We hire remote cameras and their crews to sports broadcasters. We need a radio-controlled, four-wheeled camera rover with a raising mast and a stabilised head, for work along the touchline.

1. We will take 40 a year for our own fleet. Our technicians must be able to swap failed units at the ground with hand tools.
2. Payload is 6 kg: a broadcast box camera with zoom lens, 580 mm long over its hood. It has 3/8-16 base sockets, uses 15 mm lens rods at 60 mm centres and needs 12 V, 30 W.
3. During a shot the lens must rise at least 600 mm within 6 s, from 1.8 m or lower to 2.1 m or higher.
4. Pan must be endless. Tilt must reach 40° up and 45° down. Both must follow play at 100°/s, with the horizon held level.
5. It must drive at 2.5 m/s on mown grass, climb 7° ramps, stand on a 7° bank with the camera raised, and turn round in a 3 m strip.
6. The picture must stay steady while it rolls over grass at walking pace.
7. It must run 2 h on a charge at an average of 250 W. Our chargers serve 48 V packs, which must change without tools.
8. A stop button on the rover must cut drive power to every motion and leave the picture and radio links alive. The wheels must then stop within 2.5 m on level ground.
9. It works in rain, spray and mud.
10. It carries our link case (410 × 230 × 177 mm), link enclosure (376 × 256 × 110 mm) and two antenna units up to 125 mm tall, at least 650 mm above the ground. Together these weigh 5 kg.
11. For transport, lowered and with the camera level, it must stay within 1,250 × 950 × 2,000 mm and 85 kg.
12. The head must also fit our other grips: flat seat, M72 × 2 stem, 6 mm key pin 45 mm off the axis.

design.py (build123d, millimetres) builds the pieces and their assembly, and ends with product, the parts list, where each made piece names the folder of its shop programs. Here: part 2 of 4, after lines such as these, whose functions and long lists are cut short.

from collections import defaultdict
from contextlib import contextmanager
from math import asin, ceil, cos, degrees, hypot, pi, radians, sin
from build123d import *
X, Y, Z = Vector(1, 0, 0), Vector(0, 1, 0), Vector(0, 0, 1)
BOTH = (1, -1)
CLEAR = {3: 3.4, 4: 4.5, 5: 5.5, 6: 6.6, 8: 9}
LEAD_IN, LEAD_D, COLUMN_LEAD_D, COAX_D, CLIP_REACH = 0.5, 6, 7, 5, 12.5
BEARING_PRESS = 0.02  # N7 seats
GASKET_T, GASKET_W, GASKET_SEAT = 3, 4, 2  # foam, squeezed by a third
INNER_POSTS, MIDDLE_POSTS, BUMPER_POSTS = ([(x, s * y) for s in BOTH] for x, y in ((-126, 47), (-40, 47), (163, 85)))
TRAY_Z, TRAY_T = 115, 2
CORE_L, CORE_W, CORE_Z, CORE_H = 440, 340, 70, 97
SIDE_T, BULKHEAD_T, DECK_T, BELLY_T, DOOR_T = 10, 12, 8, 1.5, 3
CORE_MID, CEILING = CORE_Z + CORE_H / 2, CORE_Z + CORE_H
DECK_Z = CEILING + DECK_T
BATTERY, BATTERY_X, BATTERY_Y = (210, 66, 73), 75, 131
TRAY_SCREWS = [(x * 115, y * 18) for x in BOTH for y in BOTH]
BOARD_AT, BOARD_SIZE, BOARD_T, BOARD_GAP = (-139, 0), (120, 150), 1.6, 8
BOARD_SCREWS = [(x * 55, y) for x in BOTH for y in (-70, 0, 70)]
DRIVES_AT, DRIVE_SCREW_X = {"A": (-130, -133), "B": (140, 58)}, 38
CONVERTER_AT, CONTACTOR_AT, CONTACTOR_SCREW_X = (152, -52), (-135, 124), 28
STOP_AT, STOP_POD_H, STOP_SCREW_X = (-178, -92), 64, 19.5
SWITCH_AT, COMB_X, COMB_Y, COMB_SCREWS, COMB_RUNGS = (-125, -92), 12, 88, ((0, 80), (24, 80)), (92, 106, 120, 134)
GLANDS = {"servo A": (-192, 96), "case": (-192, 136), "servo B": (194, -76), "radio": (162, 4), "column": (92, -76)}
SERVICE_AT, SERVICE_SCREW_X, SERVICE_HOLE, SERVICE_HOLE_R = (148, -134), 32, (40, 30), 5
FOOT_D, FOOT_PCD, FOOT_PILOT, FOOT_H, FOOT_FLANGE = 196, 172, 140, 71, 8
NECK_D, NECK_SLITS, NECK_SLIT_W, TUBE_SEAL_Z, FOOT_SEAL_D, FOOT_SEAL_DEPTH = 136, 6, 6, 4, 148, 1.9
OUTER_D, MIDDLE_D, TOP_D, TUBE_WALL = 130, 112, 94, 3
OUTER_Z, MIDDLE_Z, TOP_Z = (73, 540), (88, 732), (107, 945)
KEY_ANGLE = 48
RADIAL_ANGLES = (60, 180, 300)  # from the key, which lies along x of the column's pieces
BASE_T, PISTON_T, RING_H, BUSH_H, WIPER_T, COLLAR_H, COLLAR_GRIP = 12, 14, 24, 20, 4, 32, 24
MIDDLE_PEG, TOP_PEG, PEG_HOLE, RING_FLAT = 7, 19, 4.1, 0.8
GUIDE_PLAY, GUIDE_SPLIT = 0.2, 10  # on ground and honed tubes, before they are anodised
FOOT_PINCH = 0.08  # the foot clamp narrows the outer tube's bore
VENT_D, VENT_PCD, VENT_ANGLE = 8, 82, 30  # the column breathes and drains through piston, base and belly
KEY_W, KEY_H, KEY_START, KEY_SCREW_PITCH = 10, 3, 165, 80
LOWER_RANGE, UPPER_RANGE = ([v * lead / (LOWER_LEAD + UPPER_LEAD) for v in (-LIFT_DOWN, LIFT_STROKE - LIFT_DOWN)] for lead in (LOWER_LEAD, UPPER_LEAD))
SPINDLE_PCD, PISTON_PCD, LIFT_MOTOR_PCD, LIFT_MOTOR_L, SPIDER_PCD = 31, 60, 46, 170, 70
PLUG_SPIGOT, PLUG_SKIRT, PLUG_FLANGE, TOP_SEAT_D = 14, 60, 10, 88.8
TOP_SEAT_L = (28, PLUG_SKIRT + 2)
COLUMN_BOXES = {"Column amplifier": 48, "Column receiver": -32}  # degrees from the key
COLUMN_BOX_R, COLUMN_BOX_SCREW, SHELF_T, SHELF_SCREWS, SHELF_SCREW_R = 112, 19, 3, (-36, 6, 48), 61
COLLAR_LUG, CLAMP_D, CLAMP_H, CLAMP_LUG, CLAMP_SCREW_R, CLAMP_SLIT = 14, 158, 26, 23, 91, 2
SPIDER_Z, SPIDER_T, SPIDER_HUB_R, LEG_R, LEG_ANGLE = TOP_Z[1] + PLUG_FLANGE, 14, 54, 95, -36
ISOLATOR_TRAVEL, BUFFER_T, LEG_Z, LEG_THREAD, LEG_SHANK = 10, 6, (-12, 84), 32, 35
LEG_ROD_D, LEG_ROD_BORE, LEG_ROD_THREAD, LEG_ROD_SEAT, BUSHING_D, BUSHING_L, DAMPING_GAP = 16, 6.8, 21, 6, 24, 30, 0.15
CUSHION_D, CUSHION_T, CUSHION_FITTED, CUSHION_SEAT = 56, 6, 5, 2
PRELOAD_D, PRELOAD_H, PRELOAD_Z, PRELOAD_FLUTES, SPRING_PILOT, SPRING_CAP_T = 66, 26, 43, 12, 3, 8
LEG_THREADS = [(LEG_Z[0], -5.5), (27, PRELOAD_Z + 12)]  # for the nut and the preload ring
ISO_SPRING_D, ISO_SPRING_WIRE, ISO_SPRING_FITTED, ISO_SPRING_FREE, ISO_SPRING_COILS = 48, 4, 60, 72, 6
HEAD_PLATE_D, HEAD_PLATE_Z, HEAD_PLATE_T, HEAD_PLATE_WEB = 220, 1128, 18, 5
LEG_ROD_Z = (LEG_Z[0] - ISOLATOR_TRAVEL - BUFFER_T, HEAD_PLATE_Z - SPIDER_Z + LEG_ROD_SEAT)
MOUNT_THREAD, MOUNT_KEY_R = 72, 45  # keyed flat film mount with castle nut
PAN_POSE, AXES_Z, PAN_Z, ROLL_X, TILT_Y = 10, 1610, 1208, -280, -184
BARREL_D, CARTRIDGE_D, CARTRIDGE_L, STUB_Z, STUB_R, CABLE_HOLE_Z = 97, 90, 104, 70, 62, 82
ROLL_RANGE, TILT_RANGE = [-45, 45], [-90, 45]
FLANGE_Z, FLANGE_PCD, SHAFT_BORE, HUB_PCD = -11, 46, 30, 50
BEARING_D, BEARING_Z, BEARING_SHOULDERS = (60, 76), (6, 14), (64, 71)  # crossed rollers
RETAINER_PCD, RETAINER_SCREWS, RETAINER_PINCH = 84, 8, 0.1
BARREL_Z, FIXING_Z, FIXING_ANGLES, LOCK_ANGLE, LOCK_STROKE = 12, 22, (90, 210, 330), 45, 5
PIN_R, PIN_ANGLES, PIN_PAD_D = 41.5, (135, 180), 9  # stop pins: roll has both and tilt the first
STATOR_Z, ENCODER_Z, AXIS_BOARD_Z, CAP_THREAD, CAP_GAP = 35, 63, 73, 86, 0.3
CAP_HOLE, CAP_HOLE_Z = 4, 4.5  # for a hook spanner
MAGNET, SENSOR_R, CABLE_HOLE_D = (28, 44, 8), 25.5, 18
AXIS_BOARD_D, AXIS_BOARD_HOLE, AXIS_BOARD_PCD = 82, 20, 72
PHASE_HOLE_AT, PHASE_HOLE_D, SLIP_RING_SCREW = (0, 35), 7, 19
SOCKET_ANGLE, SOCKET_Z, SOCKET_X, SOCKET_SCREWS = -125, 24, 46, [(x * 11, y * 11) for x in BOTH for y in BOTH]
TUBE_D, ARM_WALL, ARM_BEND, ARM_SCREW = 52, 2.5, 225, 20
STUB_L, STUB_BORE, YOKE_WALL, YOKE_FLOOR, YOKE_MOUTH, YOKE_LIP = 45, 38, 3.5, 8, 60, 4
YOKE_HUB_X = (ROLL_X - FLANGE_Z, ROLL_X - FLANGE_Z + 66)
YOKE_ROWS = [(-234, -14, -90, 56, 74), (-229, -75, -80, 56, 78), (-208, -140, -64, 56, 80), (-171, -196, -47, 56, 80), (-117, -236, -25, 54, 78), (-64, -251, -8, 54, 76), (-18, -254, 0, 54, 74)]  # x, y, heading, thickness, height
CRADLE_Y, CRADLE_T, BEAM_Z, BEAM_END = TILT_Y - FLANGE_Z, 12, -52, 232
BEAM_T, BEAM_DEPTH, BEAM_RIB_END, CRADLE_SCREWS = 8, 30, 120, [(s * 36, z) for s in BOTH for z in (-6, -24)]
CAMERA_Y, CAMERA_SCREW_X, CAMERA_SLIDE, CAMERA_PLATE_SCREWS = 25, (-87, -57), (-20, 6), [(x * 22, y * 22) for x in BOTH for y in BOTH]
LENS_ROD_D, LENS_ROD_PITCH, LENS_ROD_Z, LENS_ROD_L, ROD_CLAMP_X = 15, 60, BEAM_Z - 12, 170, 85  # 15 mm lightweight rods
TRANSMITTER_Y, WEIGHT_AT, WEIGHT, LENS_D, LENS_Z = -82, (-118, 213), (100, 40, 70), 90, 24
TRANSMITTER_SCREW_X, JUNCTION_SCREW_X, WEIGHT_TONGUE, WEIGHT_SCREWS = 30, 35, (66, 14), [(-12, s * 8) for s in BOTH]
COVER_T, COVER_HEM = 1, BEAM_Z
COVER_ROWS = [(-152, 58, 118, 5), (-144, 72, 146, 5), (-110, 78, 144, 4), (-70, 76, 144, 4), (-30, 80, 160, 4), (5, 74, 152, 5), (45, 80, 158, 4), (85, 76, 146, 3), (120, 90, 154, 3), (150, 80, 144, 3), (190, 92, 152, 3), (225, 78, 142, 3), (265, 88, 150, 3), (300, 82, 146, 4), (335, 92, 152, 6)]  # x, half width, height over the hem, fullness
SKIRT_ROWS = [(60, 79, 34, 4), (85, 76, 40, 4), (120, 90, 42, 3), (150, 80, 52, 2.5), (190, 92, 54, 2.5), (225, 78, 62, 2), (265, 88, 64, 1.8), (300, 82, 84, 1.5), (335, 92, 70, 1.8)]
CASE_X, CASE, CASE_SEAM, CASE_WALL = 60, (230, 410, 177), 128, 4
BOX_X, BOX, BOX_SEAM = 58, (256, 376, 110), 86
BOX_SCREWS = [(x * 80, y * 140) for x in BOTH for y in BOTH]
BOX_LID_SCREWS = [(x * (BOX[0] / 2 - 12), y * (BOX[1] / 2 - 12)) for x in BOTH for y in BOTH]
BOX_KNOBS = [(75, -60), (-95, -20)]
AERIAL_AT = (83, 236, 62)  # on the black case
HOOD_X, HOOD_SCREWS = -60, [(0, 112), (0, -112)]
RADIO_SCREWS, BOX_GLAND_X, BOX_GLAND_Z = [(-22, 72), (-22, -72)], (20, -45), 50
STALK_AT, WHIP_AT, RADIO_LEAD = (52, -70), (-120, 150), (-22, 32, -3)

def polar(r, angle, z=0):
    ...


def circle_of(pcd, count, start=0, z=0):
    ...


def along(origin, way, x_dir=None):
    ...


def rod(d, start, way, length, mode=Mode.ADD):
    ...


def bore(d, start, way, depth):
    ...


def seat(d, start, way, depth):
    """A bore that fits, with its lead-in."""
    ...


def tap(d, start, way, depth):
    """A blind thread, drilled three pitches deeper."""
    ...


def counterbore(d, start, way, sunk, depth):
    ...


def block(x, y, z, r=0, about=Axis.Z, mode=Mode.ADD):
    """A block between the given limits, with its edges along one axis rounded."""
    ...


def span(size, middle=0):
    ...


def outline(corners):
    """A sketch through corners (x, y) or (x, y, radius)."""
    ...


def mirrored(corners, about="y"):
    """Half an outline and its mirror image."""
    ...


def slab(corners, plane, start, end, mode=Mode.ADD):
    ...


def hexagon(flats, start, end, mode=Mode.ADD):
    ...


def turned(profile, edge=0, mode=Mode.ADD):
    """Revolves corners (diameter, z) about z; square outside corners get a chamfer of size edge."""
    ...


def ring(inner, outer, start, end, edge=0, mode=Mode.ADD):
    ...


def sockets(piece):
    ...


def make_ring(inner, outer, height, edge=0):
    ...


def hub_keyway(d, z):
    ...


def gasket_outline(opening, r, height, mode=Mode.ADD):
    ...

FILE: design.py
def make_battery_tray():
    """Hangs under the deck, open toward the door at +y; drawn about the battery's middle."""
    (length, width, height), top, mouth = BATTERY, CORE_H / 2, CORE_W / 2 - SIDE_T - BATTERY_Y - 0.5
    with BuildPart() as tray:
        block(span(length + 7), (-width / 2 - 3, mouth), (-height / 2 - 3, top))
        block(span(length + 32), (-26, 26), (top - 5, top), 4)
        block(span(length + 1), (-width / 2, mouth), (-height / 2, top), mode=Mode.SUBTRACT)
        for s in BOTH:
            block((s * (length / 2 - 8), s * (length / 2 + 1)), (-width / 2, mouth), (height / 2 + 0.5, top))
            block(span(80, s * 50), (-width, 0), (-24, 30), 8, Axis.Y, Mode.SUBTRACT)
        block(span(length + 8), (-18, 18), (-28, 12), 5, Axis.X, Mode.SUBTRACT)
        for x, y in TRAY_SCREWS:
            bore(CLEAR[4], (x, y, top), -Z, 5)
    return tray.part


def make_battery():
    with BuildPart() as battery:
        Box(*BATTERY)
        fillet(battery.edges().filter_by(Axis.Y), 5)
        sockets("Battery")
    return battery.part


def make_battery_strap():
    """Its slack lies behind the door, and stands 20 out when two fingers pull the battery by its middle."""
    with BuildPart() as strap:
        slab(mirrored([(46, 4.3), (46, 0), (80, 0), (80, 1.2), (47.2, 1.2), (47.2, 5.5, 1.2)]), Plane.XZ, *span(20))
    return strap.part


def make_power_unit(height):
    """A traction drive or converter in a finned case with two ears."""
    with BuildPart() as unit:
        block(span(2 * DRIVE_SCREW_X + 10), span(20), (0, 3), 3)
        block(span(64), span(48), (0, height), 3)
        with Locations((0, 0, height / 2 + 3)):
            with GridLocations(8, 48, 6, 2):
                Box(3, 4, height, mode=Mode.SUBTRACT)
        for s in BOTH:
            bore(CLEAR[4], (s * DRIVE_SCREW_X, 0, 0), Z, 3)
    return unit.part


def make_traction_drive():
    with BuildPart() as unit:
        add(make_power_unit(30))
        sockets("Traction drive")
    return unit.part


def make_contactor():
    with BuildPart() as contactor:
        block(span(2 * CONTACTOR_SCREW_X + 10), span(16), (0, 3), 4)
        ring(0, 42, 0, 44, 1)
        for s in BOTH:
            bore(CLEAR[4], (s * CONTACTOR_SCREW_X, 0, 0), Z, 3)
            rod(10, (s * 11, 0, 44), Z, 2)
            rod(5, (s * 11, 0, 46), Z, 9)
    return contactor.part


def make_vehicle_board():
    with BuildPart() as board:
        block(span(BOARD_SIZE[0]), span(BOARD_SIZE[1]), (0, BOARD_T))
        with Locations(*BOARD_SCREWS):
            Hole(1.6)
    return board.part


def make_stop_pod():
    with BuildPart() as pod:
        turned([(50, 7), (45.6, 4), (45.6, 0), (56, 0), (56, STOP_POD_H - 4), (48, STOP_POD_H), (22.4, STOP_POD_H), (22.4, STOP_POD_H - 3), (46, STOP_POD_H - 3), (50, STOP_POD_H - 5)])
        for s in BOTH:
            block((s * 15, s * 26), (-5, 5), (0, 12))
            bore(5, (s * STOP_SCREW_X, 0, 0), Z, 10)
        ring(48, 53.4, 0, 1.5, mode=Mode.SUBTRACT)  # O-ring groove
    return pod.part


def make_stop_button():
    with BuildPart() as button:
        turned([(0, -20), (22, -20), (22, 0), (29.5, 0), (29.5, 11), (20, 11), (20, 20), (40, 24), (40, 33), (30, 39), (0, 39)])
        block(span(14), span(16), (-44, -20))
    return button.part


def make_cable_comb():
    """Hangs under the deck beside the column; a lead is tied to each rung."""
    with BuildPart() as comb:
        block(span(36, COMB_X), (COMB_Y - 14, COMB_Y + 3), (-4, 0), 2)
        block(span(22, COMB_X), (COMB_Y, COMB_Y + 3), (COMB_RUNGS[0] - 2.5 - CEILING, 0))
        for z in COMB_RUNGS:
            block(span(10, COMB_X), (COMB_Y, COMB_Y + 3), span(9, z + 7 - CEILING), 1.5, Axis.Y, Mode.SUBTRACT)
        for x, y in COMB_SCREWS:
            bore(CLEAR[4], (x, y, 0), -Z, 4)
    return comb.part


def make_tie_mount():
    with BuildPart() as mount:
        block(span(19), span(19), (0, 1.5), 2)
        block(span(9), span(9), (0, 4.5))
        block(span(4.5), span(9), (1.5, 3.2), mode=Mode.SUBTRACT)
    return mount.part


def make_power_switch():
    with BuildPart() as switch:
        turned([(0, -28), (13, -28), (13, -16), (16, -16), (16, 0), (20, 0), (18, 2), (13, 2), (13, 3.5), (0, 3.5)])
    return switch.part


def make_service_cover():
    with BuildPart() as cover:
        block(span(84), span(56), (0, 20), 8)
        chamfer(cover.edges().group_by(Axis.Z)[-1], 4)
        block(*map(span, SERVICE_HOLE), (0, 16), SERVICE_HOLE_R, mode=Mode.SUBTRACT)
        gasket_outline(SERVICE_HOLE, SERVICE_HOLE_R, GASKET_SEAT, Mode.SUBTRACT)
        for s in BOTH:
            counterbore(4, (s * SERVICE_SCREW_X, 0, 20), -Z, 15, 20)
    return cover.part


# Column. Each piece stands on z = 0, with the key toward x.


def radial(d, outer, z, depth):
    for angle in RADIAL_ANGLES:
        bore(d, polar(outer / 2, angle, z), -polar(1, angle), depth)


def radial_threads(outer, z):
    for angle in RADIAL_ANGLES:
        tap(4, polar(outer / 2, angle, z), -polar(1, angle), 9)


def key_length(limits):
    return limits[1] - limits[0] - KEY_START - (150 if limits == MIDDLE_Z else 190)


def key_screws(limits):
    reach = key_length(limits) - 20
    gaps = ceil(reach / KEY_SCREW_PITCH)
    return [round(10 + k * reach / gaps) for k in range(gaps + 1)]


def make_outer_tube():
    length = OUTER_Z[1] - OUTER_Z[0]
    with BuildPart() as tube:
        ring(OUTER_D - 2 * TUBE_WALL, OUTER_D, 0, length)
        radial(CLEAR[4], OUTER_D, BASE_T / 2, 5)
        radial(CLEAR[4], OUTER_D, DECK_Z + FOOT_H + CLAMP_H / 2 - OUTER_Z[0], 5)
        radial(PEG_HOLE, OUTER_D, length - BUSH_H / 2, 5)
    return tube.part


def make_moving_tube(d, limits, peg, top_hole, top_drop):
    length = limits[1] - limits[0]
    with BuildPart() as tube:
        ring(d - 2 * TUBE_WALL, d, 0, length)
        radial(CLEAR[4], d, peg, 5)
        radial(top_hole, d, length - top_drop, 5)
        for z in key_screws(limits):
            bore(3, (d / 2, 0, KEY_START + z), -X, 5)
    return tube.part


def make_middle_tube():
    return make_moving_tube(MIDDLE_D, MIDDLE_Z, MIDDLE_PEG, PEG_HOLE, BUSH_H / 2)


def make_top_tube():
    with BuildPart() as tube:
        add(make_moving_tube(TOP_D, TOP_Z, TOP_PEG, CLEAR[4], PLUG_SPIGOT / 2))
        for z, way, depth in zip((0, TOP_Z[1] - TOP_Z[0]), (Z, -Z), TOP_SEAT_L):
            bore(TOP_SEAT_D, (0, 0, z), way, depth)
    return tube.part


def make_key(limits):
    with BuildPart() as key:
        block((0, KEY_H), span(KEY_W), (0, key_length(limits)))
        for z in key_screws(limits):
            with Locations(along((KEY_H, 0, z), X)):
                CounterSinkHole(CLEAR[3] / 2, 3.4, counter_sink_angle=90)
    return key.part


def make_middle_key():
    return make_key(MIDDLE_Z)


def make_top_key():
    return make_key(TOP_Z)


def make_key_screw():
    with BuildPart() as screw:
        turned([(0, -6), (3, -6), (3, -1.86), (6.72, 0), (0, 0)])
        hexagon(2, -1.5, 0, Mode.SUBTRACT)
    return screw.part


def keyway(tube, play, z):
    block((0, tube / 2 + KEY_H + 0.5), span(KEY_W + play), z, mode=Mode.SUBTRACT)


def guide_split(around, height):
    """Lets a ring lie on its seat without play, and takes up its growth in the heat."""
    block((-around, 0), span(GUIDE_SPLIT), (0, height), mode=Mode.SUBTRACT)


def make_guide_ring(tube, around, peg, play):
    """Slides in the tube around it; the heads of the piston's screws peg it."""
    with BuildPart() as guide:
        ring(tube, around - 2 * TUBE_WALL - play, 0, RING_H + 2, LEAD_IN)
        radial(8, around, peg, 11)
        guide_split(around, RING_H + 2)
    return guide.part


def make_middle_guide_ring():
    return make_guide_ring(MIDDLE_D, OUTER_D, MIDDLE_PEG, GUIDE_PLAY + FOOT_PINCH)


def make_top_guide_ring():
    with BuildPart() as guide:
        add(make_guide_ring(TOP_D, MIDDLE_D, TOP_PEG, GUIDE_PLAY))
        split(bisect_by=Plane.YZ.offset(guide.part.bounding_box().max.X - RING_FLAT), keep=Keep.BOTTOM)  # passes the tips of the key's screws
    return guide.part


def make_mouth_bush(tube, around):
    with BuildPart() as bush:
        ring(tube + GUIDE_PLAY, around - 2 * TUBE_WALL, 0, BUSH_H, LEAD_IN)
        keyway(tube, 0.2, (0, BUSH_H))
        radial(PEG_HOLE, around, BUSH_H / 2, 11)
        guide_split(around, BUSH_H)
    return bush.part


def make_outer_mouth_bush():
    return make_mouth_bush(MIDDLE_D, OUTER_D)


def make_middle_mouth_bush():
    return make_mouth_bush(TOP_D, MIDDLE_D)


def make_wiper(tube):
    with BuildPart() as wiper:
        ring(tube - 2, tube + 12, 0, WIPER_T)  # the tube squeezes it by a seventh
        keyway(tube, 0.2, (0, WIPER_T))
    return wiper.part


def make_outer_wiper():
    return make_wiper(MIDDLE_D)


def make_middle_wiper():
    return make_wiper(TOP_D)


def collar_blank(d, height, lug):
    """A solid disc with a lug toward -y for the column lead's clip."""
    with BuildSketch(mode=Mode.PRIVATE) as plan:
        Circle(d / 2)
        with Locations((0, -d / 2)):
            RectangleRounded(30, 2 * lug, 3)
        fillet([v for v in plan.vertices() if abs(abs(v.X) - 15) < 0.01 and abs(hypot(v.X, v.Y) - d / 2) < 0.01], 7)
    extrude(plan.sketch, height)


def collar_bores(tube, inner):
    seat(tube + 0.2, (0, 0, 0), Z, COLLAR_GRIP)
    bore(inner + 12.2, (0, 0, 0), Z, COLLAR_GRIP + WIPER_T)
    bore(inner + 2 * KEY_H + 2, (0, 0, 0), Z, COLLAR_H)
    radial(4, tube + 20, COLLAR_GRIP - BUSH_H / 2, 11)  # the tips of these screws peg tube and bush
    tap(5, (0, -tube / 2 - 10 - COLLAR_LUG, COLLAR_H / 2), Y, 10)


def make_outer_collar():
    with BuildPart() as collar:
        collar_blank(OUTER_D + 20, COLLAR_H, COLLAR_LUG)
        collar_bores(OUTER_D, MIDDLE_D)
    return collar.part


def make_middle_collar():
    with BuildPart() as collar:
        collar_blank(MIDDLE_D + 20, COLLAR_H, COLLAR_LUG)
        collar_bores(MIDDLE_D, TOP_D)
        for angle in SHELF_SCREWS:
            tap(4, polar(SHELF_SCREW_R, angle, COLLAR_H), -Z, 9)
    return collar.part


def make_box_shelf():
    """Carries the two boxes behind the top tube."""
    first, last = min(COLUMN_BOXES.values()) - 18, max(COLUMN_BOXES.values()) + 18
    with BuildPart() as shelf:
        ring(TOP_D + 16, 2 * COLUMN_BOX_R + 24, 0, SHELF_T)
        slab([(0, 0)] + [(p.X, p.Y) for p in (polar(300, first), polar(300, 0), polar(300, last))], Plane.XY, 0, SHELF_T, Mode.INTERSECT)
        fillet([e for e in shelf.edges().filter_by(Axis.Z) if abs(e.center().Y) > 1], 5)
        for angle in SHELF_SCREWS:
            bore(CLEAR[4], polar(SHELF_SCREW_R, angle), Z, SHELF_T)
        for angle in COLUMN_BOXES.values():
            bore(21, polar(COLUMN_BOX_R - 4, angle), Z, SHELF_T)
            for s in BOTH:
                bore(CLEAR[4], polar(COLUMN_BOX_R, angle) + polar(s * COLUMN_BOX_SCREW, angle + 90), Z, SHELF_T)
    return shelf.part


def make_column_box(name, width, height):
    with BuildPart() as box:
        block(span(40), span(width), (0, height), 5)
        chamfer(box.edges().group_by(Axis.Z)[-1], 2)
        with Locations((20, 0, height / 2)):
            with GridLocations(1, 8, 1, 5):
                Box(6, 4, height - 24, mode=Mode.SUBTRACT)
        sockets(name)
        for s in BOTH:
            bore(4, (0, s * COLUMN_BOX_SCREW, 0), Z, 10)
    return box.part


def make_foot_clamp():
    """Closes the foot's slit neck on the outer tube; the tips of three screws peg all three."""
    with BuildPart() as clamp:
        collar_blank(CLAMP_D, CLAMP_H, CLAMP_LUG)
        seat(NECK_D - 0.04, (0, 0, 0), Z, CLAMP_H)
        radial(4, CLAMP_D, CLAMP_H / 2, 12)
        counterbore(6, (15, -CLAMP_SCREW_R, CLAMP_H / 2), -X, 6, 15)
        bore(6, (0, -CLAMP_SCREW_R, CLAMP_H / 2), -X, 15)
        block(span(CLAMP_SLIT), (0, -OUTER_D), (0, CLAMP_H), mode=Mode.SUBTRACT)
    return clamp.part


def make_column_foot():
    with BuildPart() as foot:
        turned([(OUTER_D + 0.2, -6), (FOOT_PILOT, -6), (FOOT_PILOT, 0), (FOOT_D, 0), (FOOT_D, FOOT_FLANGE), (148, FOOT_FLANGE), (140, FOOT_FLANGE + 4), (140, FOOT_H), (NECK_D, FOOT_H), (NECK_D, FOOT_H + CLAMP_H), (OUTER_D + 0.2, FOOT_H + CLAMP_H)], LEAD_IN)
        ring(OUTER_D, OUTER_D + 3.2, *span(2.7, TUBE_SEAL_Z), mode=Mode.SUBTRACT)
        ring(FOOT_SEAL_D, FOOT_SEAL_D + 7, 0, FOOT_SEAL_DEPTH, mode=Mode.SUBTRACT)
        for p in circle_of(FOOT_PCD, 6):
            bore(CLEAR[8], p, Z, FOOT_FLANGE)
        radial(CLEAR[4], NECK_D, FOOT_H + CLAMP_H / 2, 5)
        with Locations((0, 0, FOOT_H + 2 + CLAMP_H / 2)):
            with PolarLocations(OUTER_D / 2, NECK_SLITS, 30):
                Box(12, NECK_SLIT_W, CLAMP_H, mode=Mode.SUBTRACT)
    return foot.part


def vents(thickness):
    for p in circle_of(VENT_PCD, 3, VENT_ANGLE):
        bore(VENT_D, p, Z, thickness)


def make_lift_base():
    d = OUTER_D - 2 * TUBE_WALL - 0.1
    with BuildPart() as base:
        turned([(0, 7), (96, 7), (96, 0), (d, 0), (d, BASE_T), (0, BASE_T)], LEAD_IN)
        bore(14, (0, 0, 0), Z, BASE_T)
        for p in circle_of(SPINDLE_PCD, 3):
            bore(CLEAR[4], p, Z, BASE_T)
        vents(BASE_T)
        radial_threads(d, BASE_T / 2)
    return base.part


def make_piston(tube_bore, hole):
    d = tube_bore - 0.1
    with BuildPart() as piston:
        ring(hole, d, 0, PISTON_T, LEAD_IN)
        for p in circle_of(PISTON_PCD, 3):
            counterbore(5, p, Z, 6, PISTON_T)
        radial_threads(d, PISTON_T / 2)
    return piston.part


def make_middle_piston():
    with BuildPart() as piston:
        add(make_piston(MIDDLE_D - 2 * TUBE_WALL, 44.2))
        vents(PISTON_T)
    return piston.part


def make_top_piston():
    return make_piston(TOP_SEAT_D, 46.2)


def make_top_plug():
    """Its skirt, set in retaining compound, takes the head's moment; the lift motor comes out from below."""
    d, low, top = TOP_SEAT_D - 0.05, PLUG_SPIGOT - PLUG_SKIRT, PLUG_SPIGOT + PLUG_FLANGE
    with BuildPart() as plug:
        turned([(17, 3.3), (20, 3.3), (20, 0), (83, 0), (83, low), (d, low), (d, PLUG_SPIGOT), (TOP_D + 4, PLUG_SPIGOT), (TOP_D + 4, top), (17, top)], LEAD_IN)
        for p in circle_of(LIFT_MOTOR_PCD, 3, 60, top):
            counterbore(5, p, -Z, 16, top)
        for p in circle_of(SPIDER_PCD, 3, LEG_ANGLE - KEY_ANGLE + 60, top):
            tap(6, p, -Z, 13)
        radial_threads(d, PLUG_SPIGOT / 2)
    return plug.part


# The parts of the telescopic screw are drawn from the face of the lift base.
SCREW_Z = OUTER_Z[0] + BASE_T
NUT_TOP, LIFT_MOTOR_Z = 70, TOP_Z[1] - PLUG_SPIGOT - LIFT_MOTOR_L


def make_lift_spindle():
    stop = 45 + LOWER_RANGE[1]
    with BuildPart() as spindle:
        turned([(11, 0), (40, 0), (40, 6), (20, 6), (20, stop), (26, stop), (26, stop + 6), (11, stop + 6)])
        for p in circle_of(SPINDLE_PCD, 3):
            bore(4, p, Z, 6)
    return spindle.part


def make_hollow_screw():
    stop = NUT_TOP + UPPER_RANGE[1]
    with BuildPart() as screw:
        turned([(20.1, 9), (32, 9), (32, 13), (39, 13), (39, 19), (32, 19), (32, stop), (40, stop), (40, stop + 14), (0, stop + 14), (0, stop), (27, stop), (27, 45), (20.1, 45)])
        hexagon(8.1, stop, stop + 14, Mode.SUBTRACT)
    return screw.part


def make_screw_bearing():
    with BuildPart() as head:
        turned([(32.1, 9), (44, 9), (44, 17), (72, 17), (72, 23), (32.1, 23), (32.1, 19.05), (39.1, 19.05), (39.1, 12.95), (32.1, 12.95)])
        for p in circle_of(PISTON_PCD, 3, 0, 17):
            bore(5, p, Z, 6)
    return head.part


def make_lift_nut():
    with BuildPart() as nut:
        turned([(32.1, 28), (72, 28), (72, 34), (46, 34), (46, NUT_TOP), (32.1, NUT_TOP)])
        for p in circle_of(PISTON_PCD, 3, 0, 28):
            bore(5, p, Z, 6)
    return nut.part


def make_lift_shaft():
    top = LIFT_MOTOR_Z - SCREW_Z - 3
    with BuildPart() as shaft:
        hexagon(8, NUT_TOP - 12, top - 30)
        turned([(0, top - 30), (24, top - 30), (24, top), (10, top), (10, top - 22), (0, top - 22)])
        hub_keyway(10, (top - 22, top))
        bore(5, (0, 0, top - 12), X, 12)
    return shaft.part


def make_lift_motor():
    with BuildPart() as motor:
        turned([(10.1, 0), (62, 0), (62, 48), (60, 48), (60, LIFT_MOTOR_L), (16, LIFT_MOTOR_L), (16, LIFT_MOTOR_L + 30), (0, LIFT_MOTOR_L + 30), (0, 30), (10.1, 30)], 1)
        for p in circle_of(LIFT_MOTOR_PCD, 3, 60, LIFT_MOTOR_L):
            bore(5, p, -Z, 10)
    return motor.part


# Isolator. Three spring legs let the head bounce at 4.4 Hz; each stands between two rubber cushions, on which the head rocks at about 3 Hz.


def make_spider():
    with BuildPart() as spider:
        with BuildSketch() as plan:
            Circle(SPIDER_HUB_R)
            with PolarLocations(LEG_R / 2, 3):
                Rectangle(LEG_R, 36)
            with PolarLocations(LEG_R, 3):
                Circle(CUSHION_D / 2 + 3)
            fillet([v for v in plan.vertices() if SPIDER_HUB_R - 1 < hypot(v.X, v.Y) < LEG_R], 7)
        extrude(amount=SPIDER_T)
        bore(50, (0, 0, 0), Z, SPIDER_T)
        for p in circle_of(SPIDER_PCD, 3, 60):
            bore(CLEAR[6], p, Z, SPIDER_T)
        for p in circle_of(2 * LEG_R, 3):
            bore(LEG_SHANK + 3, p, Z, SPIDER_T)
            for z, way in ((0, Z), (SPIDER_T, -Z)):
                bore(CUSHION_D + 0.4, p + Z * z, way, CUSHION_SEAT)
        tap(5, (-SPIDER_HUB_R, 0, SPIDER_T / 2), X, 10)
    return spider.part


def make_leg_cushion():
    return make_ring(LEG_SHANK, CUSHION_D, CUSHION_T)


def make_damper_barrel():
    """Drawn from the spider's underside. Between its two sealed ball bushings the rod shears a film of
    silicone damping grease of 20 Pa s: 210 N s/m a leg, a good half of critical damping in all."""
    (low, top), relief, ((_, nut_end), (ring_start, ring_end)) = LEG_Z, LEG_THREAD - 2.2, LEG_THREADS
    shoulder, flange = CUSHION_SEAT - CUSHION_FITTED, SPIDER_T - CUSHION_SEAT + CUSHION_FITTED
    with BuildPart() as barrel:
        turned([(0, low), (LEG_THREAD, low), (LEG_THREAD, nut_end), (relief, nut_end), (relief, shoulder), (LEG_SHANK, shoulder), (LEG_SHANK, flange), (CUSHION_D, flange), (CUSHION_D, flange + 4), (relief, flange + 4), (relief, ring_start), (LEG_THREAD, ring_start), (LEG_THREAD, ring_end), (relief, ring_end + 1), (relief, top), (0, top)], 0.3)
        bore(LEG_ROD_D + 2 * DAMPING_GAP, (0, 0, low), Z, top - low)
        for z, way in ((low, Z), (top, -Z)):
            seat(BUSHING_D - BEARING_PRESS, (0, 0, z), way, BUSHING_L + LEAD_IN)
            bore(BUSHING_D - 3, (0, 0, z), way, BUSHING_L + 2)  # store of grease
    return barrel.part


def make_barrel_nut():
    """Runs up to the barrel's shoulder, which sets the squeeze of both cushions."""
    with BuildPart() as nut:
        turned([(LEG_THREAD, 0), (CUSHION_D, 0), (CUSHION_D, 4), (40, 8), (LEG_THREAD, 8)], LEAD_IN)
        for p in circle_of(48, 2, 90):
            bore(4, p, Z, 8)  # for a pin spanner
    return nut.part


def make_preload_ring():
    """Drawn from the spring's seat; it is screwed up until the loaded head floats in the middle of its travel."""
    pilot = ISO_SPRING_D - 2 * ISO_SPRING_WIRE - 0.6
    with BuildPart() as adjuster:
        turned([(LEG_THREAD, -4), (CUSHION_D + 3, -4), (CUSHION_D + 3, -PRELOAD_H), (PRELOAD_D, -PRELOAD_H), (PRELOAD_D, 0), (pilot, 0), (pilot, SPRING_PILOT), (LEG_THREAD, SPRING_PILOT)], LEAD_IN)
        with PolarLocations(PRELOAD_D / 2 + 5.5, PRELOAD_FLUTES, 180 / PRELOAD_FLUTES):
            Cylinder(7, 2 * PRELOAD_H, mode=Mode.SUBTRACT)
    return adjuster.part


def make_isolator_rod():
    """A length of hardened and ground hollow shaft, 16 h6."""
    length = LEG_ROD_Z[1] - LEG_ROD_Z[0]
    with BuildPart() as leg:
        ring(LEG_ROD_BORE, LEG_ROD_D, 0, length, LEAD_IN)
        for z, way in ((0, Z), (length, -Z)):
            bore(8, (0, 0, z), way, LEG_ROD_THREAD)
    return leg.part


def make_rod_sleeve():
    """Carries the head plate on the spring seat."""
    return make_ring(LEG_ROD_D + 1, 20, HEAD_PLATE_Z - SPIDER_Z - PRELOAD_Z - ISO_SPRING_FITTED - SPRING_CAP_T)


def make_spring_seat():
    hole, pilot = LEG_ROD_D + 0.1, ISO_SPRING_D - 2 * ISO_SPRING_WIRE - 0.6
    with BuildPart() as cup:
        turned([(hole, -SPRING_PILOT), (pilot, -SPRING_PILOT), (pilot, 0), (52, 0), (52, 3), (26, SPRING_CAP_T), (hole, SPRING_CAP_T)], LEAD_IN)
    return cup.part


def make_isolator_spring():
    # 5.1 N/mm
    return make_ring(ISO_SPRING_D - 2 * ISO_SPRING_WIRE, ISO_SPRING_D, ISO_SPRING_FITTED)


def make_isolator_buffer():
    return make_ring(LEG_ROD_D - 0.5, 30, BUFFER_T)


def make_head_plate():
    hollow, rim = HEAD_PLATE_T - HEAD_PLATE_WEB, HEAD_PLATE_D / 2 - 6
    with BuildPart() as plate:
        turned([(MOUNT_THREAD + 0.4, 0), (HEAD_PLATE_D, 0), (HEAD_PLATE_D, HEAD_PLATE_T - 5), (HEAD_PLATE_D - 10, HEAD_PLATE_T), (MOUNT_THREAD + 0.4, HEAD_PLATE_T)], LEAD_IN)
        with BuildSketch():
            Circle(rim)
            with PolarLocations(rim, 3):
                SlotOverall(2 * (rim - LEG_R + 18), 32, mode=Mode.SUBTRACT)
        extrude(amount=hollow, mode=Mode.SUBTRACT)
        fillet([e for e in plate.edges().filter_by(Axis.Z) if abs(hypot(e.center().X, e.center().Y) - rim) < 0.01], 8.5)
        for p in circle_of(2 * LEG_R, 3):
            bore(LEG_ROD_D + 0.05, p, Z, LEG_ROD_SEAT)
            counterbore(8, p + Z * HEAD_PLATE_T, -Z, 5, HEAD_PLATE_T)
        bore(6.1, polar(MOUNT_KEY_R, SOCKET_ANGLE + 180 - LEG_ANGLE, HEAD_PLATE_T), -Z, HEAD_PLATE_WEB)
    return plate.part


# Head
PAN_BASE_H, SLIP_RING_L = PAN_Z + FLANGE_Z - HEAD_PLATE_Z - HEAD_PLATE_T, AXIS_BOARD_Z - FLANGE_Z + 11


def make_pan_base():
    top = PAN_BASE_H
    with BuildPart() as base:
        turned([(60, -20), (MOUNT_THREAD, -20), (MOUNT_THREAD, -4), (MOUNT_THREAD - 3, -4), (MOUNT_THREAD - 3, 0), (104, 0), (104, top - 4), (96, top), (SHAFT_BORE - 0.05, top), (SHAFT_BORE - 0.05, top + 4), (22.2, top + 4), (22.2, top - 8), (60, top - 8)], LEAD_IN)
        block((SOCKET_X, 52), span(60), (6, top - 8), mode=Mode.SUBTRACT)
        bore(16, (SOCKET_X, 0, SOCKET_Z), -X, 20)
        for y, z in SOCKET_SCREWS:
            tap(3, (SOCKET_X, y, SOCKET_Z + z), -X, 6)
        for p in (polar(39, s * angle, top) for angle in (52, 78, 104, 130, 156) for s in BOTH):
            bore(14, p, -Z, top - 7)  # for lightness, under the shaft's flange
        bore(6, (-MOUNT_KEY_R, 0, 0), Z, 9)
        bore(5.7, (-MOUNT_KEY_R, 0, 0), Z, 10.5)
        for p in circle_of(FLANGE_PCD, 4, 45, top):
            bore(CLEAR[6], p, -Z, 8)
        for s in BOTH:
            bore(3, (0, s * SLIP_RING_SCREW, top), -Z, 8)
    return base.part


def make_castle_nut():
    with BuildPart() as nut:
        ring(MOUNT_THREAD, 100, 0, 13, LEAD_IN)
        with PolarLocations(50, 6):
            Cylinder(7, 30, mode=Mode.SUBTRACT)
    return nut.part


def make_head_socket():
    with BuildPart() as socket:
        block(span(30), span(30), (0, 3), 3)
        turned([(0, -15), (15.8, -15), (15.8, 0), (15, 0), (15, 12), (0, 12)])
        bore(12, (0, 0, 3), Z, 9)
        for p in circle_of(5.6, 5, 0, 3):
            rod(1.5, p, Z, 8.5)  # M12 L-coded, IEC 61076-2-111
        for x, y in SOCKET_SCREWS:
            bore(CLEAR[3], (x, y, 0), Z, 3)
    return socket.part


def make_slip_ring_body():
    with BuildPart() as body:
        rod(22, (0, 0, -3), Z, 43)
        block(span(12), span(2 * SLIP_RING_SCREW + 8), (-3, 0), 4)
        bore(10.1, (0, 0, 10), Z, 30)
        for s in BOTH:
            bore(CLEAR[3], (0, s * SLIP_RING_SCREW, -3), Z, 3)
    return body.part


def make_slip_ring_rotor():
    with BuildPart() as rotor:
        turned([(0, 10), (10, 10), (10, 41), (AXIS_BOARD_HOLE - 0.2, 41), (AXIS_BOARD_HOLE - 0.2, SLIP_RING_L), (0, SLIP_RING_L)], LEAD_IN)
    return rotor.part


def retainer_screws(z):
    return circle_of(RETAINER_PCD, RETAINER_SCREWS, 180 / RETAINER_SCREWS, z)


def fixing_holes(screw, lock):
    """Three screws clock a cartridge in its barrel; the fourth hole takes the lock."""
    for angle, d in [(angle, screw) for angle in FIXING_ANGLES] + [(LOCK_ANGLE, lock)]:
        bore(d, polar(BARREL_D / 2, angle, FIXING_Z), -polar(1, angle), 12)


def make_motor_housing():
    face, end, shoulder = BEARING_Z[0] + RETAINER_PINCH, CARTRIDGE_L - CAP_GAP, BEARING_SHOULDERS[1]
    with BuildPart() as housing:
        turned([(BEARING_D[1], face), (BARREL_D, face), (BARREL_D, BARREL_Z), (CARTRIDGE_D - 0.03, BARREL_Z), (CARTRIDGE_D - 0.03, end), (CAP_THREAD, end), (CAP_THREAD, CARTRIDGE_L - 11), (85.05, CARTRIDGE_L - 11), (85.05, STATOR_Z), (82.5, STATOR_Z), (82.5, 28), (77, 28), (77, 16.5), (shoulder, 16.5), (shoulder, BEARING_Z[1]), (BEARING_D[1], BEARING_Z[1])], 0.3)
        for p in retainer_screws(face):
            tap(3, p, Z, 8)
        fixing_holes(4, 10)
        bore(CABLE_HOLE_D, (CARTRIDGE_D / 2, 0, CABLE_HOLE_Z), -X, 6)
    return housing.part


def make_bearing_retainer():
    """Clamps the bearing's split outer ring, which preloads it, and carries the stop pins."""
    top = BEARING_Z[0]
    with BuildPart() as retainer:
        ring(BEARING_SHOULDERS[1], BARREL_D, 0, top, 0.3)
        for p in retainer_screws(0):
            counterbore(3, p, Z, 3.2, top)
        for angle in PIN_ANGLES:
            bore(5, polar(PIN_R, angle), Z, top)
    return retainer.part


def make_stop_pad():
    return make_ring(5, PIN_PAD_D, 6)


def make_pan_shaft():
    neck, end = BEARING_SHOULDERS[0], sum(BEARING_Z) / 2 + 0.5
    with BuildPart() as shaft:
        turned([(SHAFT_BORE, FLANGE_Z), (BARREL_D, FLANGE_Z), (BARREL_D, -1), (neck, -1), (neck, BEARING_Z[0]), (BEARING_D[0], BEARING_Z[0]), (BEARING_D[0], end), (SHAFT_BORE, end)], 0.3)
        for p in circle_of(FLANGE_PCD, 4, 45, FLANGE_Z):
            tap(6, p, Z, 14)
        for p in circle_of(HUB_PCD, 4, 0, FLANGE_Z):
            counterbore(5, p, Z, 6, end - FLANGE_Z)
    return shaft.part


def make_joint_shaft():
    """The pan shaft with a hidden slot, whose ends meet the padded stop pins."""
    play = 0.3
    start, sweep_angle = PIN_ANGLES[0] - TILT_RANGE[1] + degrees(play / PIN_R), TILT_RANGE[1] - TILT_RANGE[0] - 2 * degrees(play / PIN_R)
    with BuildPart() as shaft:
        add(make_pan_shaft())
        with BuildSketch():
            with BuildLine(mode=Mode.PRIVATE):
                track = CenterArc((0, 0), PIN_R, start, sweep_angle)
            SlotArc(track, PIN_PAD_D + 2 * play)
        extrude(amount=7, dir=-Z, mode=Mode.SUBTRACT)
    return shaft.part

def make_rotor_hub():
    """Carries rotor and encoder magnet, and clamps the bearing's inner ring against the shaft."""
    neck, start, top = BEARING_SHOULDERS[0], sum(BEARING_Z) / 2 + 1, ENCODER_Z + MAGNET[2]
    with BuildPart() as hub:
        turned([(41, start), (BEARING_D[0], start), (BEARING_D[0], BEARING_Z[1]), (neck, BEARING_Z[1]), (neck, 28), (56, 28), (56, STATOR_Z - 2), (50.97, STATOR_Z - 2), (50.97, ENCODER_Z), (MAGNET[0] - 0.05, ENCODER_Z), (MAGNET[0] - 0.05, top), (24, top), (24, ENCODER_Z - 3), (41, ENCODER_Z - 3)], 0.3)
        for p in circle_of(HUB_PCD, 4, 0, start):
            tap(5, p, Z, 11)
        bore(5.1, polar(neck / 2, LOCK_ANGLE, FIXING_Z), -polar(1, LOCK_ANGLE), 12)
    return hub.part


def make_joint_cap():
    """Closes the cartridge and, as a nut, draws its flange against the barrel."""
    with BuildPart() as cap:
        turned([(0, 9), (79, 9), (79, -10), (CAP_THREAD, -10), (CAP_THREAD, -2), (84.4, -2), (84.4, 0), (BARREL_D, 0), (BARREL_D, 9), (BARREL_D - 6, 12), (78, 12), (76, 11.2), (0, 11.2)], LEAD_IN)
        for s in BOTH:
            bore(CAP_HOLE, (0, s * BARREL_D / 2, CAP_HOLE_Z), -s * Y, CAP_HOLE)
    return cap.part


def make_board_carrier():
    """Stands on the stator's rim and carries the axis board on three bosses."""
    low = STATOR_Z + 23
    with BuildPart() as carrier:
        turned([(82, low), (84.8, low), (84.8, AXIS_BOARD_Z - 0.5), (78, AXIS_BOARD_Z - 0.5), (78, low + 9), (82, low + 7)])
        for p in circle_of(AXIS_BOARD_PCD, 3, 60, AXIS_BOARD_Z):
            rod(9, p, -Z, 8.5)
            bore(2.3, p, -Z, 8.5)
    return carrier.part


def make_axis_board():
    with BuildPart() as board:
        ring(AXIS_BOARD_HOLE, AXIS_BOARD_D, 0, BOARD_T)
        with Locations(*circle_of(AXIS_BOARD_PCD, 3, 60)):
            Hole(1.6)
        with Locations(PHASE_HOLE_AT):
            Hole(PHASE_HOLE_D / 2)
    return board.part


def make_tapping_screw():
    with BuildPart() as screw:
        turned([(0, -9.5), (0.6, -9.5), (2.9, -7.2), (2.9, 0), (5.5, 0), (5.5, 1.4), (3.6, 2.4), (0, 2.4)])
    return screw.part


def make_stator():
    with BuildPart() as stator:
        turned([(63, 0), (66, 0), (66, -4), (69, -5.5), (77.6, -5.5), (80.6, -4), (80.6, 0), (85, 0), (85, 23), (80.6, 23), (80.6, 27), (77.6, 28.5), (69, 28.5), (66, 27), (66, 23), (63, 23)])
        with Locations((0, 0, 11.5)):
            with PolarLocations(31.5, 18):
                Box(2.4, 1.2, 23, mode=Mode.SUBTRACT)
    return stator.part


def blend(builder, r):
    """Rounds the seams where a stub or limb runs into a barrel or hub."""
    def kinds(edge):
        return {face.geom_type for face in builder.faces() if edge in face.edges()}

    fillet([e for e in builder.edges() if e.geom_type not in (GeomType.CIRCLE, GeomType.LINE) and kinds(e) != {GeomType.BSPLINE}], r)


def lug_body():
    with BuildPart(mode=Mode.PRIVATE) as body:
        ring(0, BARREL_D, BARREL_Z, CARTRIDGE_L)
        rod(TUBE_D, (0, 0, STUB_Z), X, STUB_R)
        blend(body, 5)
    return body.part


def make_arm_lug():
    """The barrel round a cartridge, with the stub that the arm tube is bonded and screwed on."""
    with BuildPart() as lug:
        add(lug_body())
        rod(TUBE_D - 2 * ARM_WALL - 0.3, (0, 0, STUB_Z), X, STUB_R + STUB_L)
        chamfer(lug.edges().sort_by(Axis.X)[-1], 1)
        seat(CARTRIDGE_D, (0, 0, BARREL_Z), Z, CARTRIDGE_L)
        bore(STUB_BORE, (0, 0, STUB_Z), X, STUB_R + STUB_L)
        bore(4, (STUB_R + ARM_SCREW, -TUBE_D / 2, STUB_Z), Y, TUBE_D)
        fixing_holes(PEG_HOLE, 10.5)
    return lug.part


def arm_legs():
    return -ROLL_X + STUB_Z - STUB_R, AXES_Z - PAN_Z - STUB_Z - STUB_R


def make_arm_tube():
    back, up = arm_legs()
    with BuildPart() as arm:
        with BuildLine():
            FilletPolyline((0, 0, 0), (-back, 0, 0), (-back, 0, up), radius=ARM_BEND)
        with BuildSketch(Plane.YZ):
            Circle(TUBE_D / 2)
            Circle(TUBE_D / 2 - ARM_WALL, mode=Mode.SUBTRACT)
        sweep()
        for x, z in ((-ARM_SCREW, 0), (-back, up - ARM_SCREW)):
            bore(PEG_HOLE, (x, -TUBE_D / 2, z), Y, TUBE_D)  # square to the bend, so that the screws clock both lugs
    return arm.part


def yoke_limb(wall):
    with BuildPart(mode=Mode.PRIVATE) as limb:
        for x, y, heading, thick, high in YOKE_ROWS:
            with BuildSketch(Plane((x, y, 0), x_dir=Z, z_dir=polar(1, heading))):
                Ellipse(high / 2 - wall, thick / 2 - wall)
        loft()
    return limb.part


def yoke_body():
    face, nose = YOKE_HUB_X
    with BuildPart(mode=Mode.PRIVATE) as body:
        revolve(outline([(face, 0), (face, BARREL_D / 2 - 1), (nose, 44, 13), (nose, 0)]), Axis.X)
        add(yoke_limb(0))
        rod(BARREL_D, (0, TILT_Y - BARREL_Z, 0), -Y, CARTRIDGE_L - BARREL_Z)
        blend(body, 4)
    return body.part


def yoke_hollow():
    floor, lip = YOKE_HUB_X[0] + YOKE_FLOOR + 2, YOKE_HUB_X[1] - YOKE_LIP
    with BuildPart(mode=Mode.PRIVATE) as hollow:
        revolve(outline([(floor + 0.6, 0), (floor, 32), (floor - 5, 43, 4), (lip, 40, 8), (lip, 0)]), Axis.X)
        add(yoke_limb(YOKE_WALL))
    return hollow.part


def make_yoke():
    """Drawn about the point where the head's axes meet."""
    face, nose = YOKE_HUB_X
    with BuildPart() as yoke:
        add(yoke_body())
        rod(SHAFT_BORE - 0.05, (face, 0, 0), -X, 4)
        add(yoke_hollow(), mode=Mode.SUBTRACT)
        with Locations(along((0, TILT_Y, 0), -Y, -X)):
            seat(CARTRIDGE_D, (0, 0, BARREL_Z), Z, CARTRIDGE_L)
            fixing_holes(PEG_HOLE, 10.5)
        bore(YOKE_MOUTH, (nose, 0, 0), -X, nose - face - YOKE_FLOOR)
        bore(22, (face - 4, 0, 0), X, YOKE_FLOOR + 4)
        for p in circle_of(FLANGE_PCD, 4, 45):
            bore(CLEAR[6], (face, p.X, p.Y), X, YOKE_FLOOR)
    return yoke.part


def make_cradle_side():
    with BuildPart() as side:
        slab(mirrored([(42, BEAM_Z - BEAM_DEPTH, 3), (48, 48, 40)]), Plane.XZ, -CRADLE_T, 0)
        block(span(44), (0, CRADLE_T), (BEAM_Z - 20, -36), 8.5, Axis.Y, Mode.SUBTRACT)
        rod(SHAFT_BORE - 0.05, (0, 0, 0), -Y, 4)
        bore(22, (0, -4, 0), Y, CRADLE_T + 4)
        for p in circle_of(FLANGE_PCD, 4, 45):
            counterbore(6, (p.X, CRADLE_T, p.Y), -Y, 6.5, CRADLE_T)
        for x, z in CRADLE_SCREWS:
            bore(CLEAR[6], (x, 0, BEAM_Z + z), Y, CRADLE_T)
        for s in BOTH:
            bore(4, (s * JUNCTION_SCREW_X, 0, 0), Y, CRADLE_T)
    return side.part


def make_cradle_beam():
    """Drawn from its top. Two ribs run into two feet, each held by two screws, one above the other."""
    start = CRADLE_Y + CRADLE_T
    with BuildPart() as beam:
        slab([(42, start), (42, BEAM_END, 8), (-42, BEAM_END, 8), (-42, start)], Plane.XY, -BEAM_T, 0)
        for s in BOTH:
            slab([(s * 30, start), (s * 42, start), (s * 42, BEAM_RIB_END), (s * 38, BEAM_RIB_END), (s * 38, start + 44, 12), (s * 30, start + 22)], Plane.XY, -BEAM_DEPTH, 0)
        for y in ((start - 10, -22), (72, WEIGHT_AT[1] - 22)):
            block(span(44), y, (-BEAM_T, 0), 8.5, mode=Mode.SUBTRACT)
        for x, z in CRADLE_SCREWS:
            tap(6, (x, start, z), Y, 15)
        for s in BOTH:
            bore(CLEAR[4], (s * TRANSMITTER_SCREW_X, TRANSMITTER_Y, 0), -Z, BEAM_T)
        with BuildSketch():
            with Locations(*[(x, CAMERA_Y + y) for x, y in CAMERA_PLATE_SCREWS]):
                SlotCenterToCenter(24, CLEAR[5], rotation=90)  # the camera slides across to balance roll
            with Locations(*[(0, WEIGHT_AT[1] + y) for _, y in WEIGHT_SCREWS]):
                SlotCenterToCenter(62, CLEAR[6])  # the counterweight slides along to balance tilt
        extrude(amount=-BEAM_T, mode=Mode.SUBTRACT)
    return beam.part


def make_camera_plate():
    rear, front = (x + slide for x, slide in zip(CAMERA_SCREW_X, CAMERA_SLIDE))
    with BuildPart() as plate:
        block((-120, ROD_CLAMP_X + 12), span(70), (0, CRADLE_T), 6)
        block((-36, ROD_CLAMP_X - 14), span(28), (0, CRADLE_T), 6, mode=Mode.SUBTRACT)
        for x, y in CAMERA_PLATE_SCREWS + [(ROD_CLAMP_X, 10), (ROD_CLAMP_X, -10)]:
            bore(5, (x, y, 0), Z, CRADLE_T)
        with BuildSketch():
            with Locations(((rear + front) / 2, 0)):
                SlotCenterToCenter(front - rear, 10)  # for 3/8-16 UNC camera screws; the camera slides along to balance tilt
        extrude(amount=CRADLE_T, mode=Mode.SUBTRACT)
    return plate.part


def make_rod_clamp():
    with BuildPart() as clamp:
        block(span(20), span(88), span(24), 5, Axis.X)
        for s in BOTH:
            seat(LENS_ROD_D + 0.05, (10, s * LENS_ROD_PITCH / 2, 0), -X, 20)
            bore(5, (0, s * 44, 0), -s * Y, 10)
            counterbore(5, (0, s * 10, -12), Z, 8, 24)
    return clamp.part


def make_lens_rod():
    return make_ring(0, LENS_ROD_D, LENS_ROD_L)


def make_lens_support():
    with BuildPart() as support:
        slab(mirrored([(42, -12, 6), (42, 12, 6), (22, 52)]), Plane.YZ, -7, 7)
        bore(LENS_D, (-7, 0, LENS_Z - LENS_ROD_Z), X, 14)
        for s in BOTH:
            bore(LENS_ROD_D + 0.3, (-7, s * LENS_ROD_PITCH / 2, 0), X, 14)
    return support.part


def make_counterweight():
    """Balances the tilt motor about the roll axis, and the lens about the tilt axis."""
    rear, front = span(WEIGHT[0], WEIGHT_AT[0])
    with BuildPart() as weight:
        block((rear, front), span(WEIGHT[1]), (0, WEIGHT[2]))
        block((front, front + WEIGHT_TONGUE[0]), span(WEIGHT[1]), (0, WEIGHT_TONGUE[1]))
        for x, y in WEIGHT_SCREWS:
            bore(6, (x, y, 0), Z, WEIGHT_TONGUE[1])
    return weight.part


def make_camera():
    with BuildPart() as camera:
        block((-138, 30), span(112), (BEAM_Z + CRADLE_T, LENS_Z + 56), 12, Axis.X)
        rod(70, (30, 0, LENS_Z), X, 10)
        bore(54, (32, 0, LENS_Z), X, 8)  # B4 lens mount
        for x in CAMERA_SCREW_X:
            bore(9.525, (x, 0, BEAM_Z + CRADLE_T), Z, 9)
        sockets("Camera")
    return camera.part


def make_lens():
    with BuildPart() as lens:
        turned([(0, 32), (54, 32), (54, 40), (72, 40), (72, 80), (84, 84), (84, 130), (80, 130), (80, 140), (LENS_D, 140), (LENS_D, 250), (100, 256), (100, 320), (86, 320), (86, 314), (0, 318)])
        block((-62, -34), (-36, 14), (90, 215), 12)  # zoom, focus and iris servos
    return lens.part


def make_lens_hood():
    with BuildPart() as hood:
        for wall, mode in ((0, Mode.ADD), (3, Mode.SUBTRACT)):
            for z, wide, high, r in ((306 + 3 * wall, 126, 112, 40), (345, 160, 126, 28), (440, 180, 138, 24)):
                with BuildSketch(Plane.XY.offset(z)):
                    RectangleRounded(wide - 2 * wall, high - 2 * wall, r - wall)
            loft(ruled=True, mode=mode)
        bore(100, (0, 0, 306), Z, 10)
    return hood.part


def make_junction_box():
    """It closes the tilt shaft's bore on an O-ring."""
    with BuildPart() as box:
        block(span(56), span(48), (0, 28), 4)
        block(span(2 * JUNCTION_SCREW_X + 12), span(16), (0, 4), 4)
        ring(26, 31.4, 0, 1.5, mode=Mode.SUBTRACT)
        for s in BOTH:
            bore(CLEAR[4], (s * JUNCTION_SCREW_X, 0, 0), Z, 4)
        sockets("Junction box")
    return box.part


def make_video_transmitter():
    with BuildPart() as unit:
        block(span(76), span(34), (0, 135), 4)
        for s in BOTH:
            bore(4, (s * TRANSMITTER_SCREW_X, 0, 0), Z, 9)
        sockets("Video transmitter")
        for x, d, top in ((-32, 9, 236), (-4, 16, 253), (28, 14, 232)):
            rod(d, (x, 0, 135), Z, top - 135)
        rod(22, (-4, 0, 245), Z, 12)
        rod(40, (28, 0, 218), Z, 32)
        fillet(unit.edges().filter_by(GeomType.CIRCLE).filter_by(lambda e: e.radius > 19), 9)
    return unit.part


def cover_body(rows, wall=0):
    """The cloth's gathered shape over z = 0, from rows of x, half width, height and fullness."""
    with BuildPart(mode=Mode.PRIVATE) as shape:
        for x, half, high, n in rows:
            turns = [radians(a) for a in (10, 30, 55, 80)]
            arch = [(half - wall, 0)] + [((half - wall) * cos(t) ** (2 / n) * 0.98, (high - wall) * sin(t) ** (2 / n)) for t in turns]
            with BuildSketch(Plane.YZ.offset(x)):
                Polygon(*mirrored(arch), align=None)
        loft(ruled=True)
    return shape.part


def cover_room():
    first = COVER_ROWS[0]
    return cover_body([(first[0] + COVER_T, *first[1:]), (COVER_ROWS[1][0] + COVER_T / 2, *COVER_ROWS[1][1:]), *COVER_ROWS[2:]], COVER_T)


def make_rain_cover():
    with BuildPart() as cover:
        add(cover_body(COVER_ROWS))
        add(cover_room(), mode=Mode.SUBTRACT)
    return cover.part


def make_cover_tape():
    with BuildPart() as tape:
        block(span(36), span(50), (0, 9.9), 3)
    return tape.part


def make_lens_skirt():
    with BuildPart() as skirt:
        add(cover_body(SKIRT_ROWS))
        add(cover_body(SKIRT_ROWS, COVER_T), mode=Mode.SUBTRACT)
    return skirt.part


# Cases and radios


def make_case_tray():
    with BuildPart() as tray:
        block(span(CASE[0] - 4, CASE_X), span(250), (0, TRAY_T), 15)
        block(span(140, CASE_X), span(170), (0, TRAY_T), 15, mode=Mode.SUBTRACT)
        with Locations(*MIDDLE_POSTS, *BUMPER_POSTS):
            Hole(CLEAR[5] / 2)
    return tray.part


def case_shell(size, z, floor, wall, r):
    """One half of a case between the heights z, closed at floor."""
    with BuildPart(mode=Mode.PRIVATE) as shell:
        block(span(size[0]), span(size[1]), z, r)
        fillet(shell.edges().filter_by_position(Axis.Z, floor - 0.1, floor + 0.1), 2 * wall)
        block(span(size[0] - 2 * wall), span(size[1] - 2 * wall), [v + (wall if floor == z[0] else -wall) for v in z], r - wall, mode=Mode.SUBTRACT)
    add(shell.part)


def case_ribs(z, rim):
    front, side = CASE[0] / 2, CASE[1] / 2
    block(span(CASE[0] + 12), span(CASE[1] + 12), rim, 30)
    block(span(CASE[0] - 2 * CASE_WALL), span(CASE[1] - 2 * CASE_WALL), rim, 20, mode=Mode.SUBTRACT)
    for s in BOTH:
        for y in (-168, -108, 108, 168):
            block((s * (front - 2), s * (front + 14)), span(8, y), z, 5, Axis.Y)
        for x in (-60, -15, 30):
            block(span(6, x), (s * (side - 2), s * (side + 5)), z, 3, Axis.X)


def make_case_base():
    front, side = CASE[0] / 2, CASE[1] / 2
    with BuildPart() as base:
        case_shell(CASE, (0, CASE_SEAM), 0, CASE_WALL, 24)
        case_ribs((10, CASE_SEAM - 2), (CASE_SEAM - 8, CASE_SEAM))
        slab(mirrored([(88, 96), (88, 24, 30)]), Plane.YZ, front - 1, front + 16)  # folded handle
        slab(mirrored([(68, 96), (68, 46, 14)]), Plane.YZ, front, front + 16, Mode.SUBTRACT)
        block(span(40, AERIAL_AT[0] - 12), (side - 3, side + 8), span(30, AERIAL_AT[2] + 15))
        for z in (7, 23):
            bore(5, (AERIAL_AT[0] - 24, side + 8, AERIAL_AT[2] + z), -Y, 10)
        for x, y in MIDDLE_POSTS + BUMPER_POSTS:
            bore(CLEAR[5], (x - CASE_X, y, 0), Z, CASE_WALL)
    return base.part


def make_case_lid():
    front = CASE[0] / 2
    with BuildPart() as lid:
        case_shell(CASE, (CASE_SEAM, CASE[2]), CASE[2], CASE_WALL, 24)
        case_ribs((CASE_SEAM + 2, CASE[2] - 6), (CASE_SEAM, CASE_SEAM + 8))
        for s in BOTH:
            slab([(front - 1, CASE_SEAM + 36), (front + 13, CASE_SEAM + 26, 5), (front + 13, CASE_SEAM - 36), (front + 6.2, CASE_SEAM - 30), (front + 6.2, CASE_SEAM + 12), (front - 1, CASE_SEAM + 12)], Plane.XZ, *span(44, s * 138))  # latch
        block((front - 1, front + 2), span(84), (CASE_SEAM + 12, CASE_SEAM + 38), 3, Axis.X)
        for x, y in BOX_SCREWS:
            rod(12, (x + BOX_X - CASE_X, y, CASE[2]), -Z, 12)
            bore(5, (x + BOX_X - CASE_X, y, CASE[2]), -Z, 10)
    return lid.part


def make_link_box():
    with BuildPart() as box:
        case_shell(BOX, (0, BOX_SEAM), 0, 3, 16)
        for x, y in BOX_SCREWS:
            bore(CLEAR[5], (x, y, 0), Z, 3)
        for x, y in BOX_LID_SCREWS:
            rod(18, (x, y, 6), Z, BOX_SEAM - 6)
            bore(4, (x, y, BOX_SEAM), -Z, 12)
        for x in BOX_GLAND_X:
            bore(16, (x, BOX[1] / 2, BOX_GLAND_Z), -Y, 3)
        bore(16, (-BOX[0] / 2, -GLANDS["case"][1], BOX_GLAND_Z), X, 3)
    return box.part


def make_link_box_lid():
    with BuildPart() as lid:
        case_shell((BOX[0] + 3, BOX[1] + 3), (BOX_SEAM, BOX[2]), BOX[2], 3, 17)
        for x, y in BOX_KNOBS:
            rod(16, (x, y, BOX[2]), -Z, 14)
            bore(6, (x, y, BOX[2]), -Z, 12)
        for x, y in BOX_LID_SCREWS:
            rod(12, (x, y, BOX_SEAM), Z, BOX[2] - BOX_SEAM - 1)
            counterbore(4, (x, y, BOX[2]), -Z, BOX[2] - BOX_SEAM - 6, BOX[2] - BOX_SEAM)
    return lid.part


def make_data_link():
    with BuildPart() as plate:
        block(span(184), span(304), (0, TRAY_T), 8)
        block(span(130), (66, 126), (0, TRAY_T), 8, mode=Mode.SUBTRACT)
        block(span(130), (-126, -66), (0, TRAY_T), 8, mode=Mode.SUBTRACT)
        with Locations(*BOX_SCREWS):
            Hole(CLEAR[5] / 2)
        block(span(120), span(110), (TRAY_T, 66), 5)
        sockets("Data link")
    return plate.part


def make_star_knob():
    with BuildPart() as knob:
        turned([(0, -10), (6, -10), (6, 0), (40, 0), (40, 5), (16, 8), (16, 18), (54, 20), (54, 30), (16, 32), (12, 44), (0, 44)])
        with Locations((0, 0, 26)):
            with PolarLocations(28, 4):
                Cylinder(13, 16, mode=Mode.SUBTRACT)
    return knob.part


def make_link_aerial():
    with BuildPart() as aerial:
        block((-32, 24), (-23, -15), (0, 30), 3, Axis.Y)
        block((-16, 24), (-23, 24), (0, 30), 4)
        turned([(0, 30), (36, 30), (36, 38), (42, 38), (42, 140), (22, 146), (22, 176), (13, 182), (10, 360), (0, 360)], 1)
        rod(10, (0, 0, 0), -Z, 8)
        for z in (7, 23):
            bore(CLEAR[5], (-24, -15, z), -Y, 8)
    return aerial.part


def make_radio_tray():
    with BuildPart() as tray:
        slab([(-150, 166, 10), (-96, 166, 10), (-96, 128, 6), (30, 128, 20), (30, -50, 6), (70, -50, 10), (70, -90, 10), (30, -90, 6), (30, -128, 20), (-150, -128, 20)], Plane.XY, 0, TRAY_T)
        with Locations(*INNER_POSTS, *MIDDLE_POSTS):
            Hole(CLEAR[5] / 2)
        with Locations(*[(HOOD_X + x, y) for x, y in HOOD_SCREWS + RADIO_SCREWS]):
            Hole(CLEAR[4] / 2)
        with Locations(STALK_AT, WHIP_AT):
            Hole(6.2)
        block(span(24, HOOD_X - 22), span(126), (0, TRAY_T), 6, mode=Mode.SUBTRACT)
    return tray.part
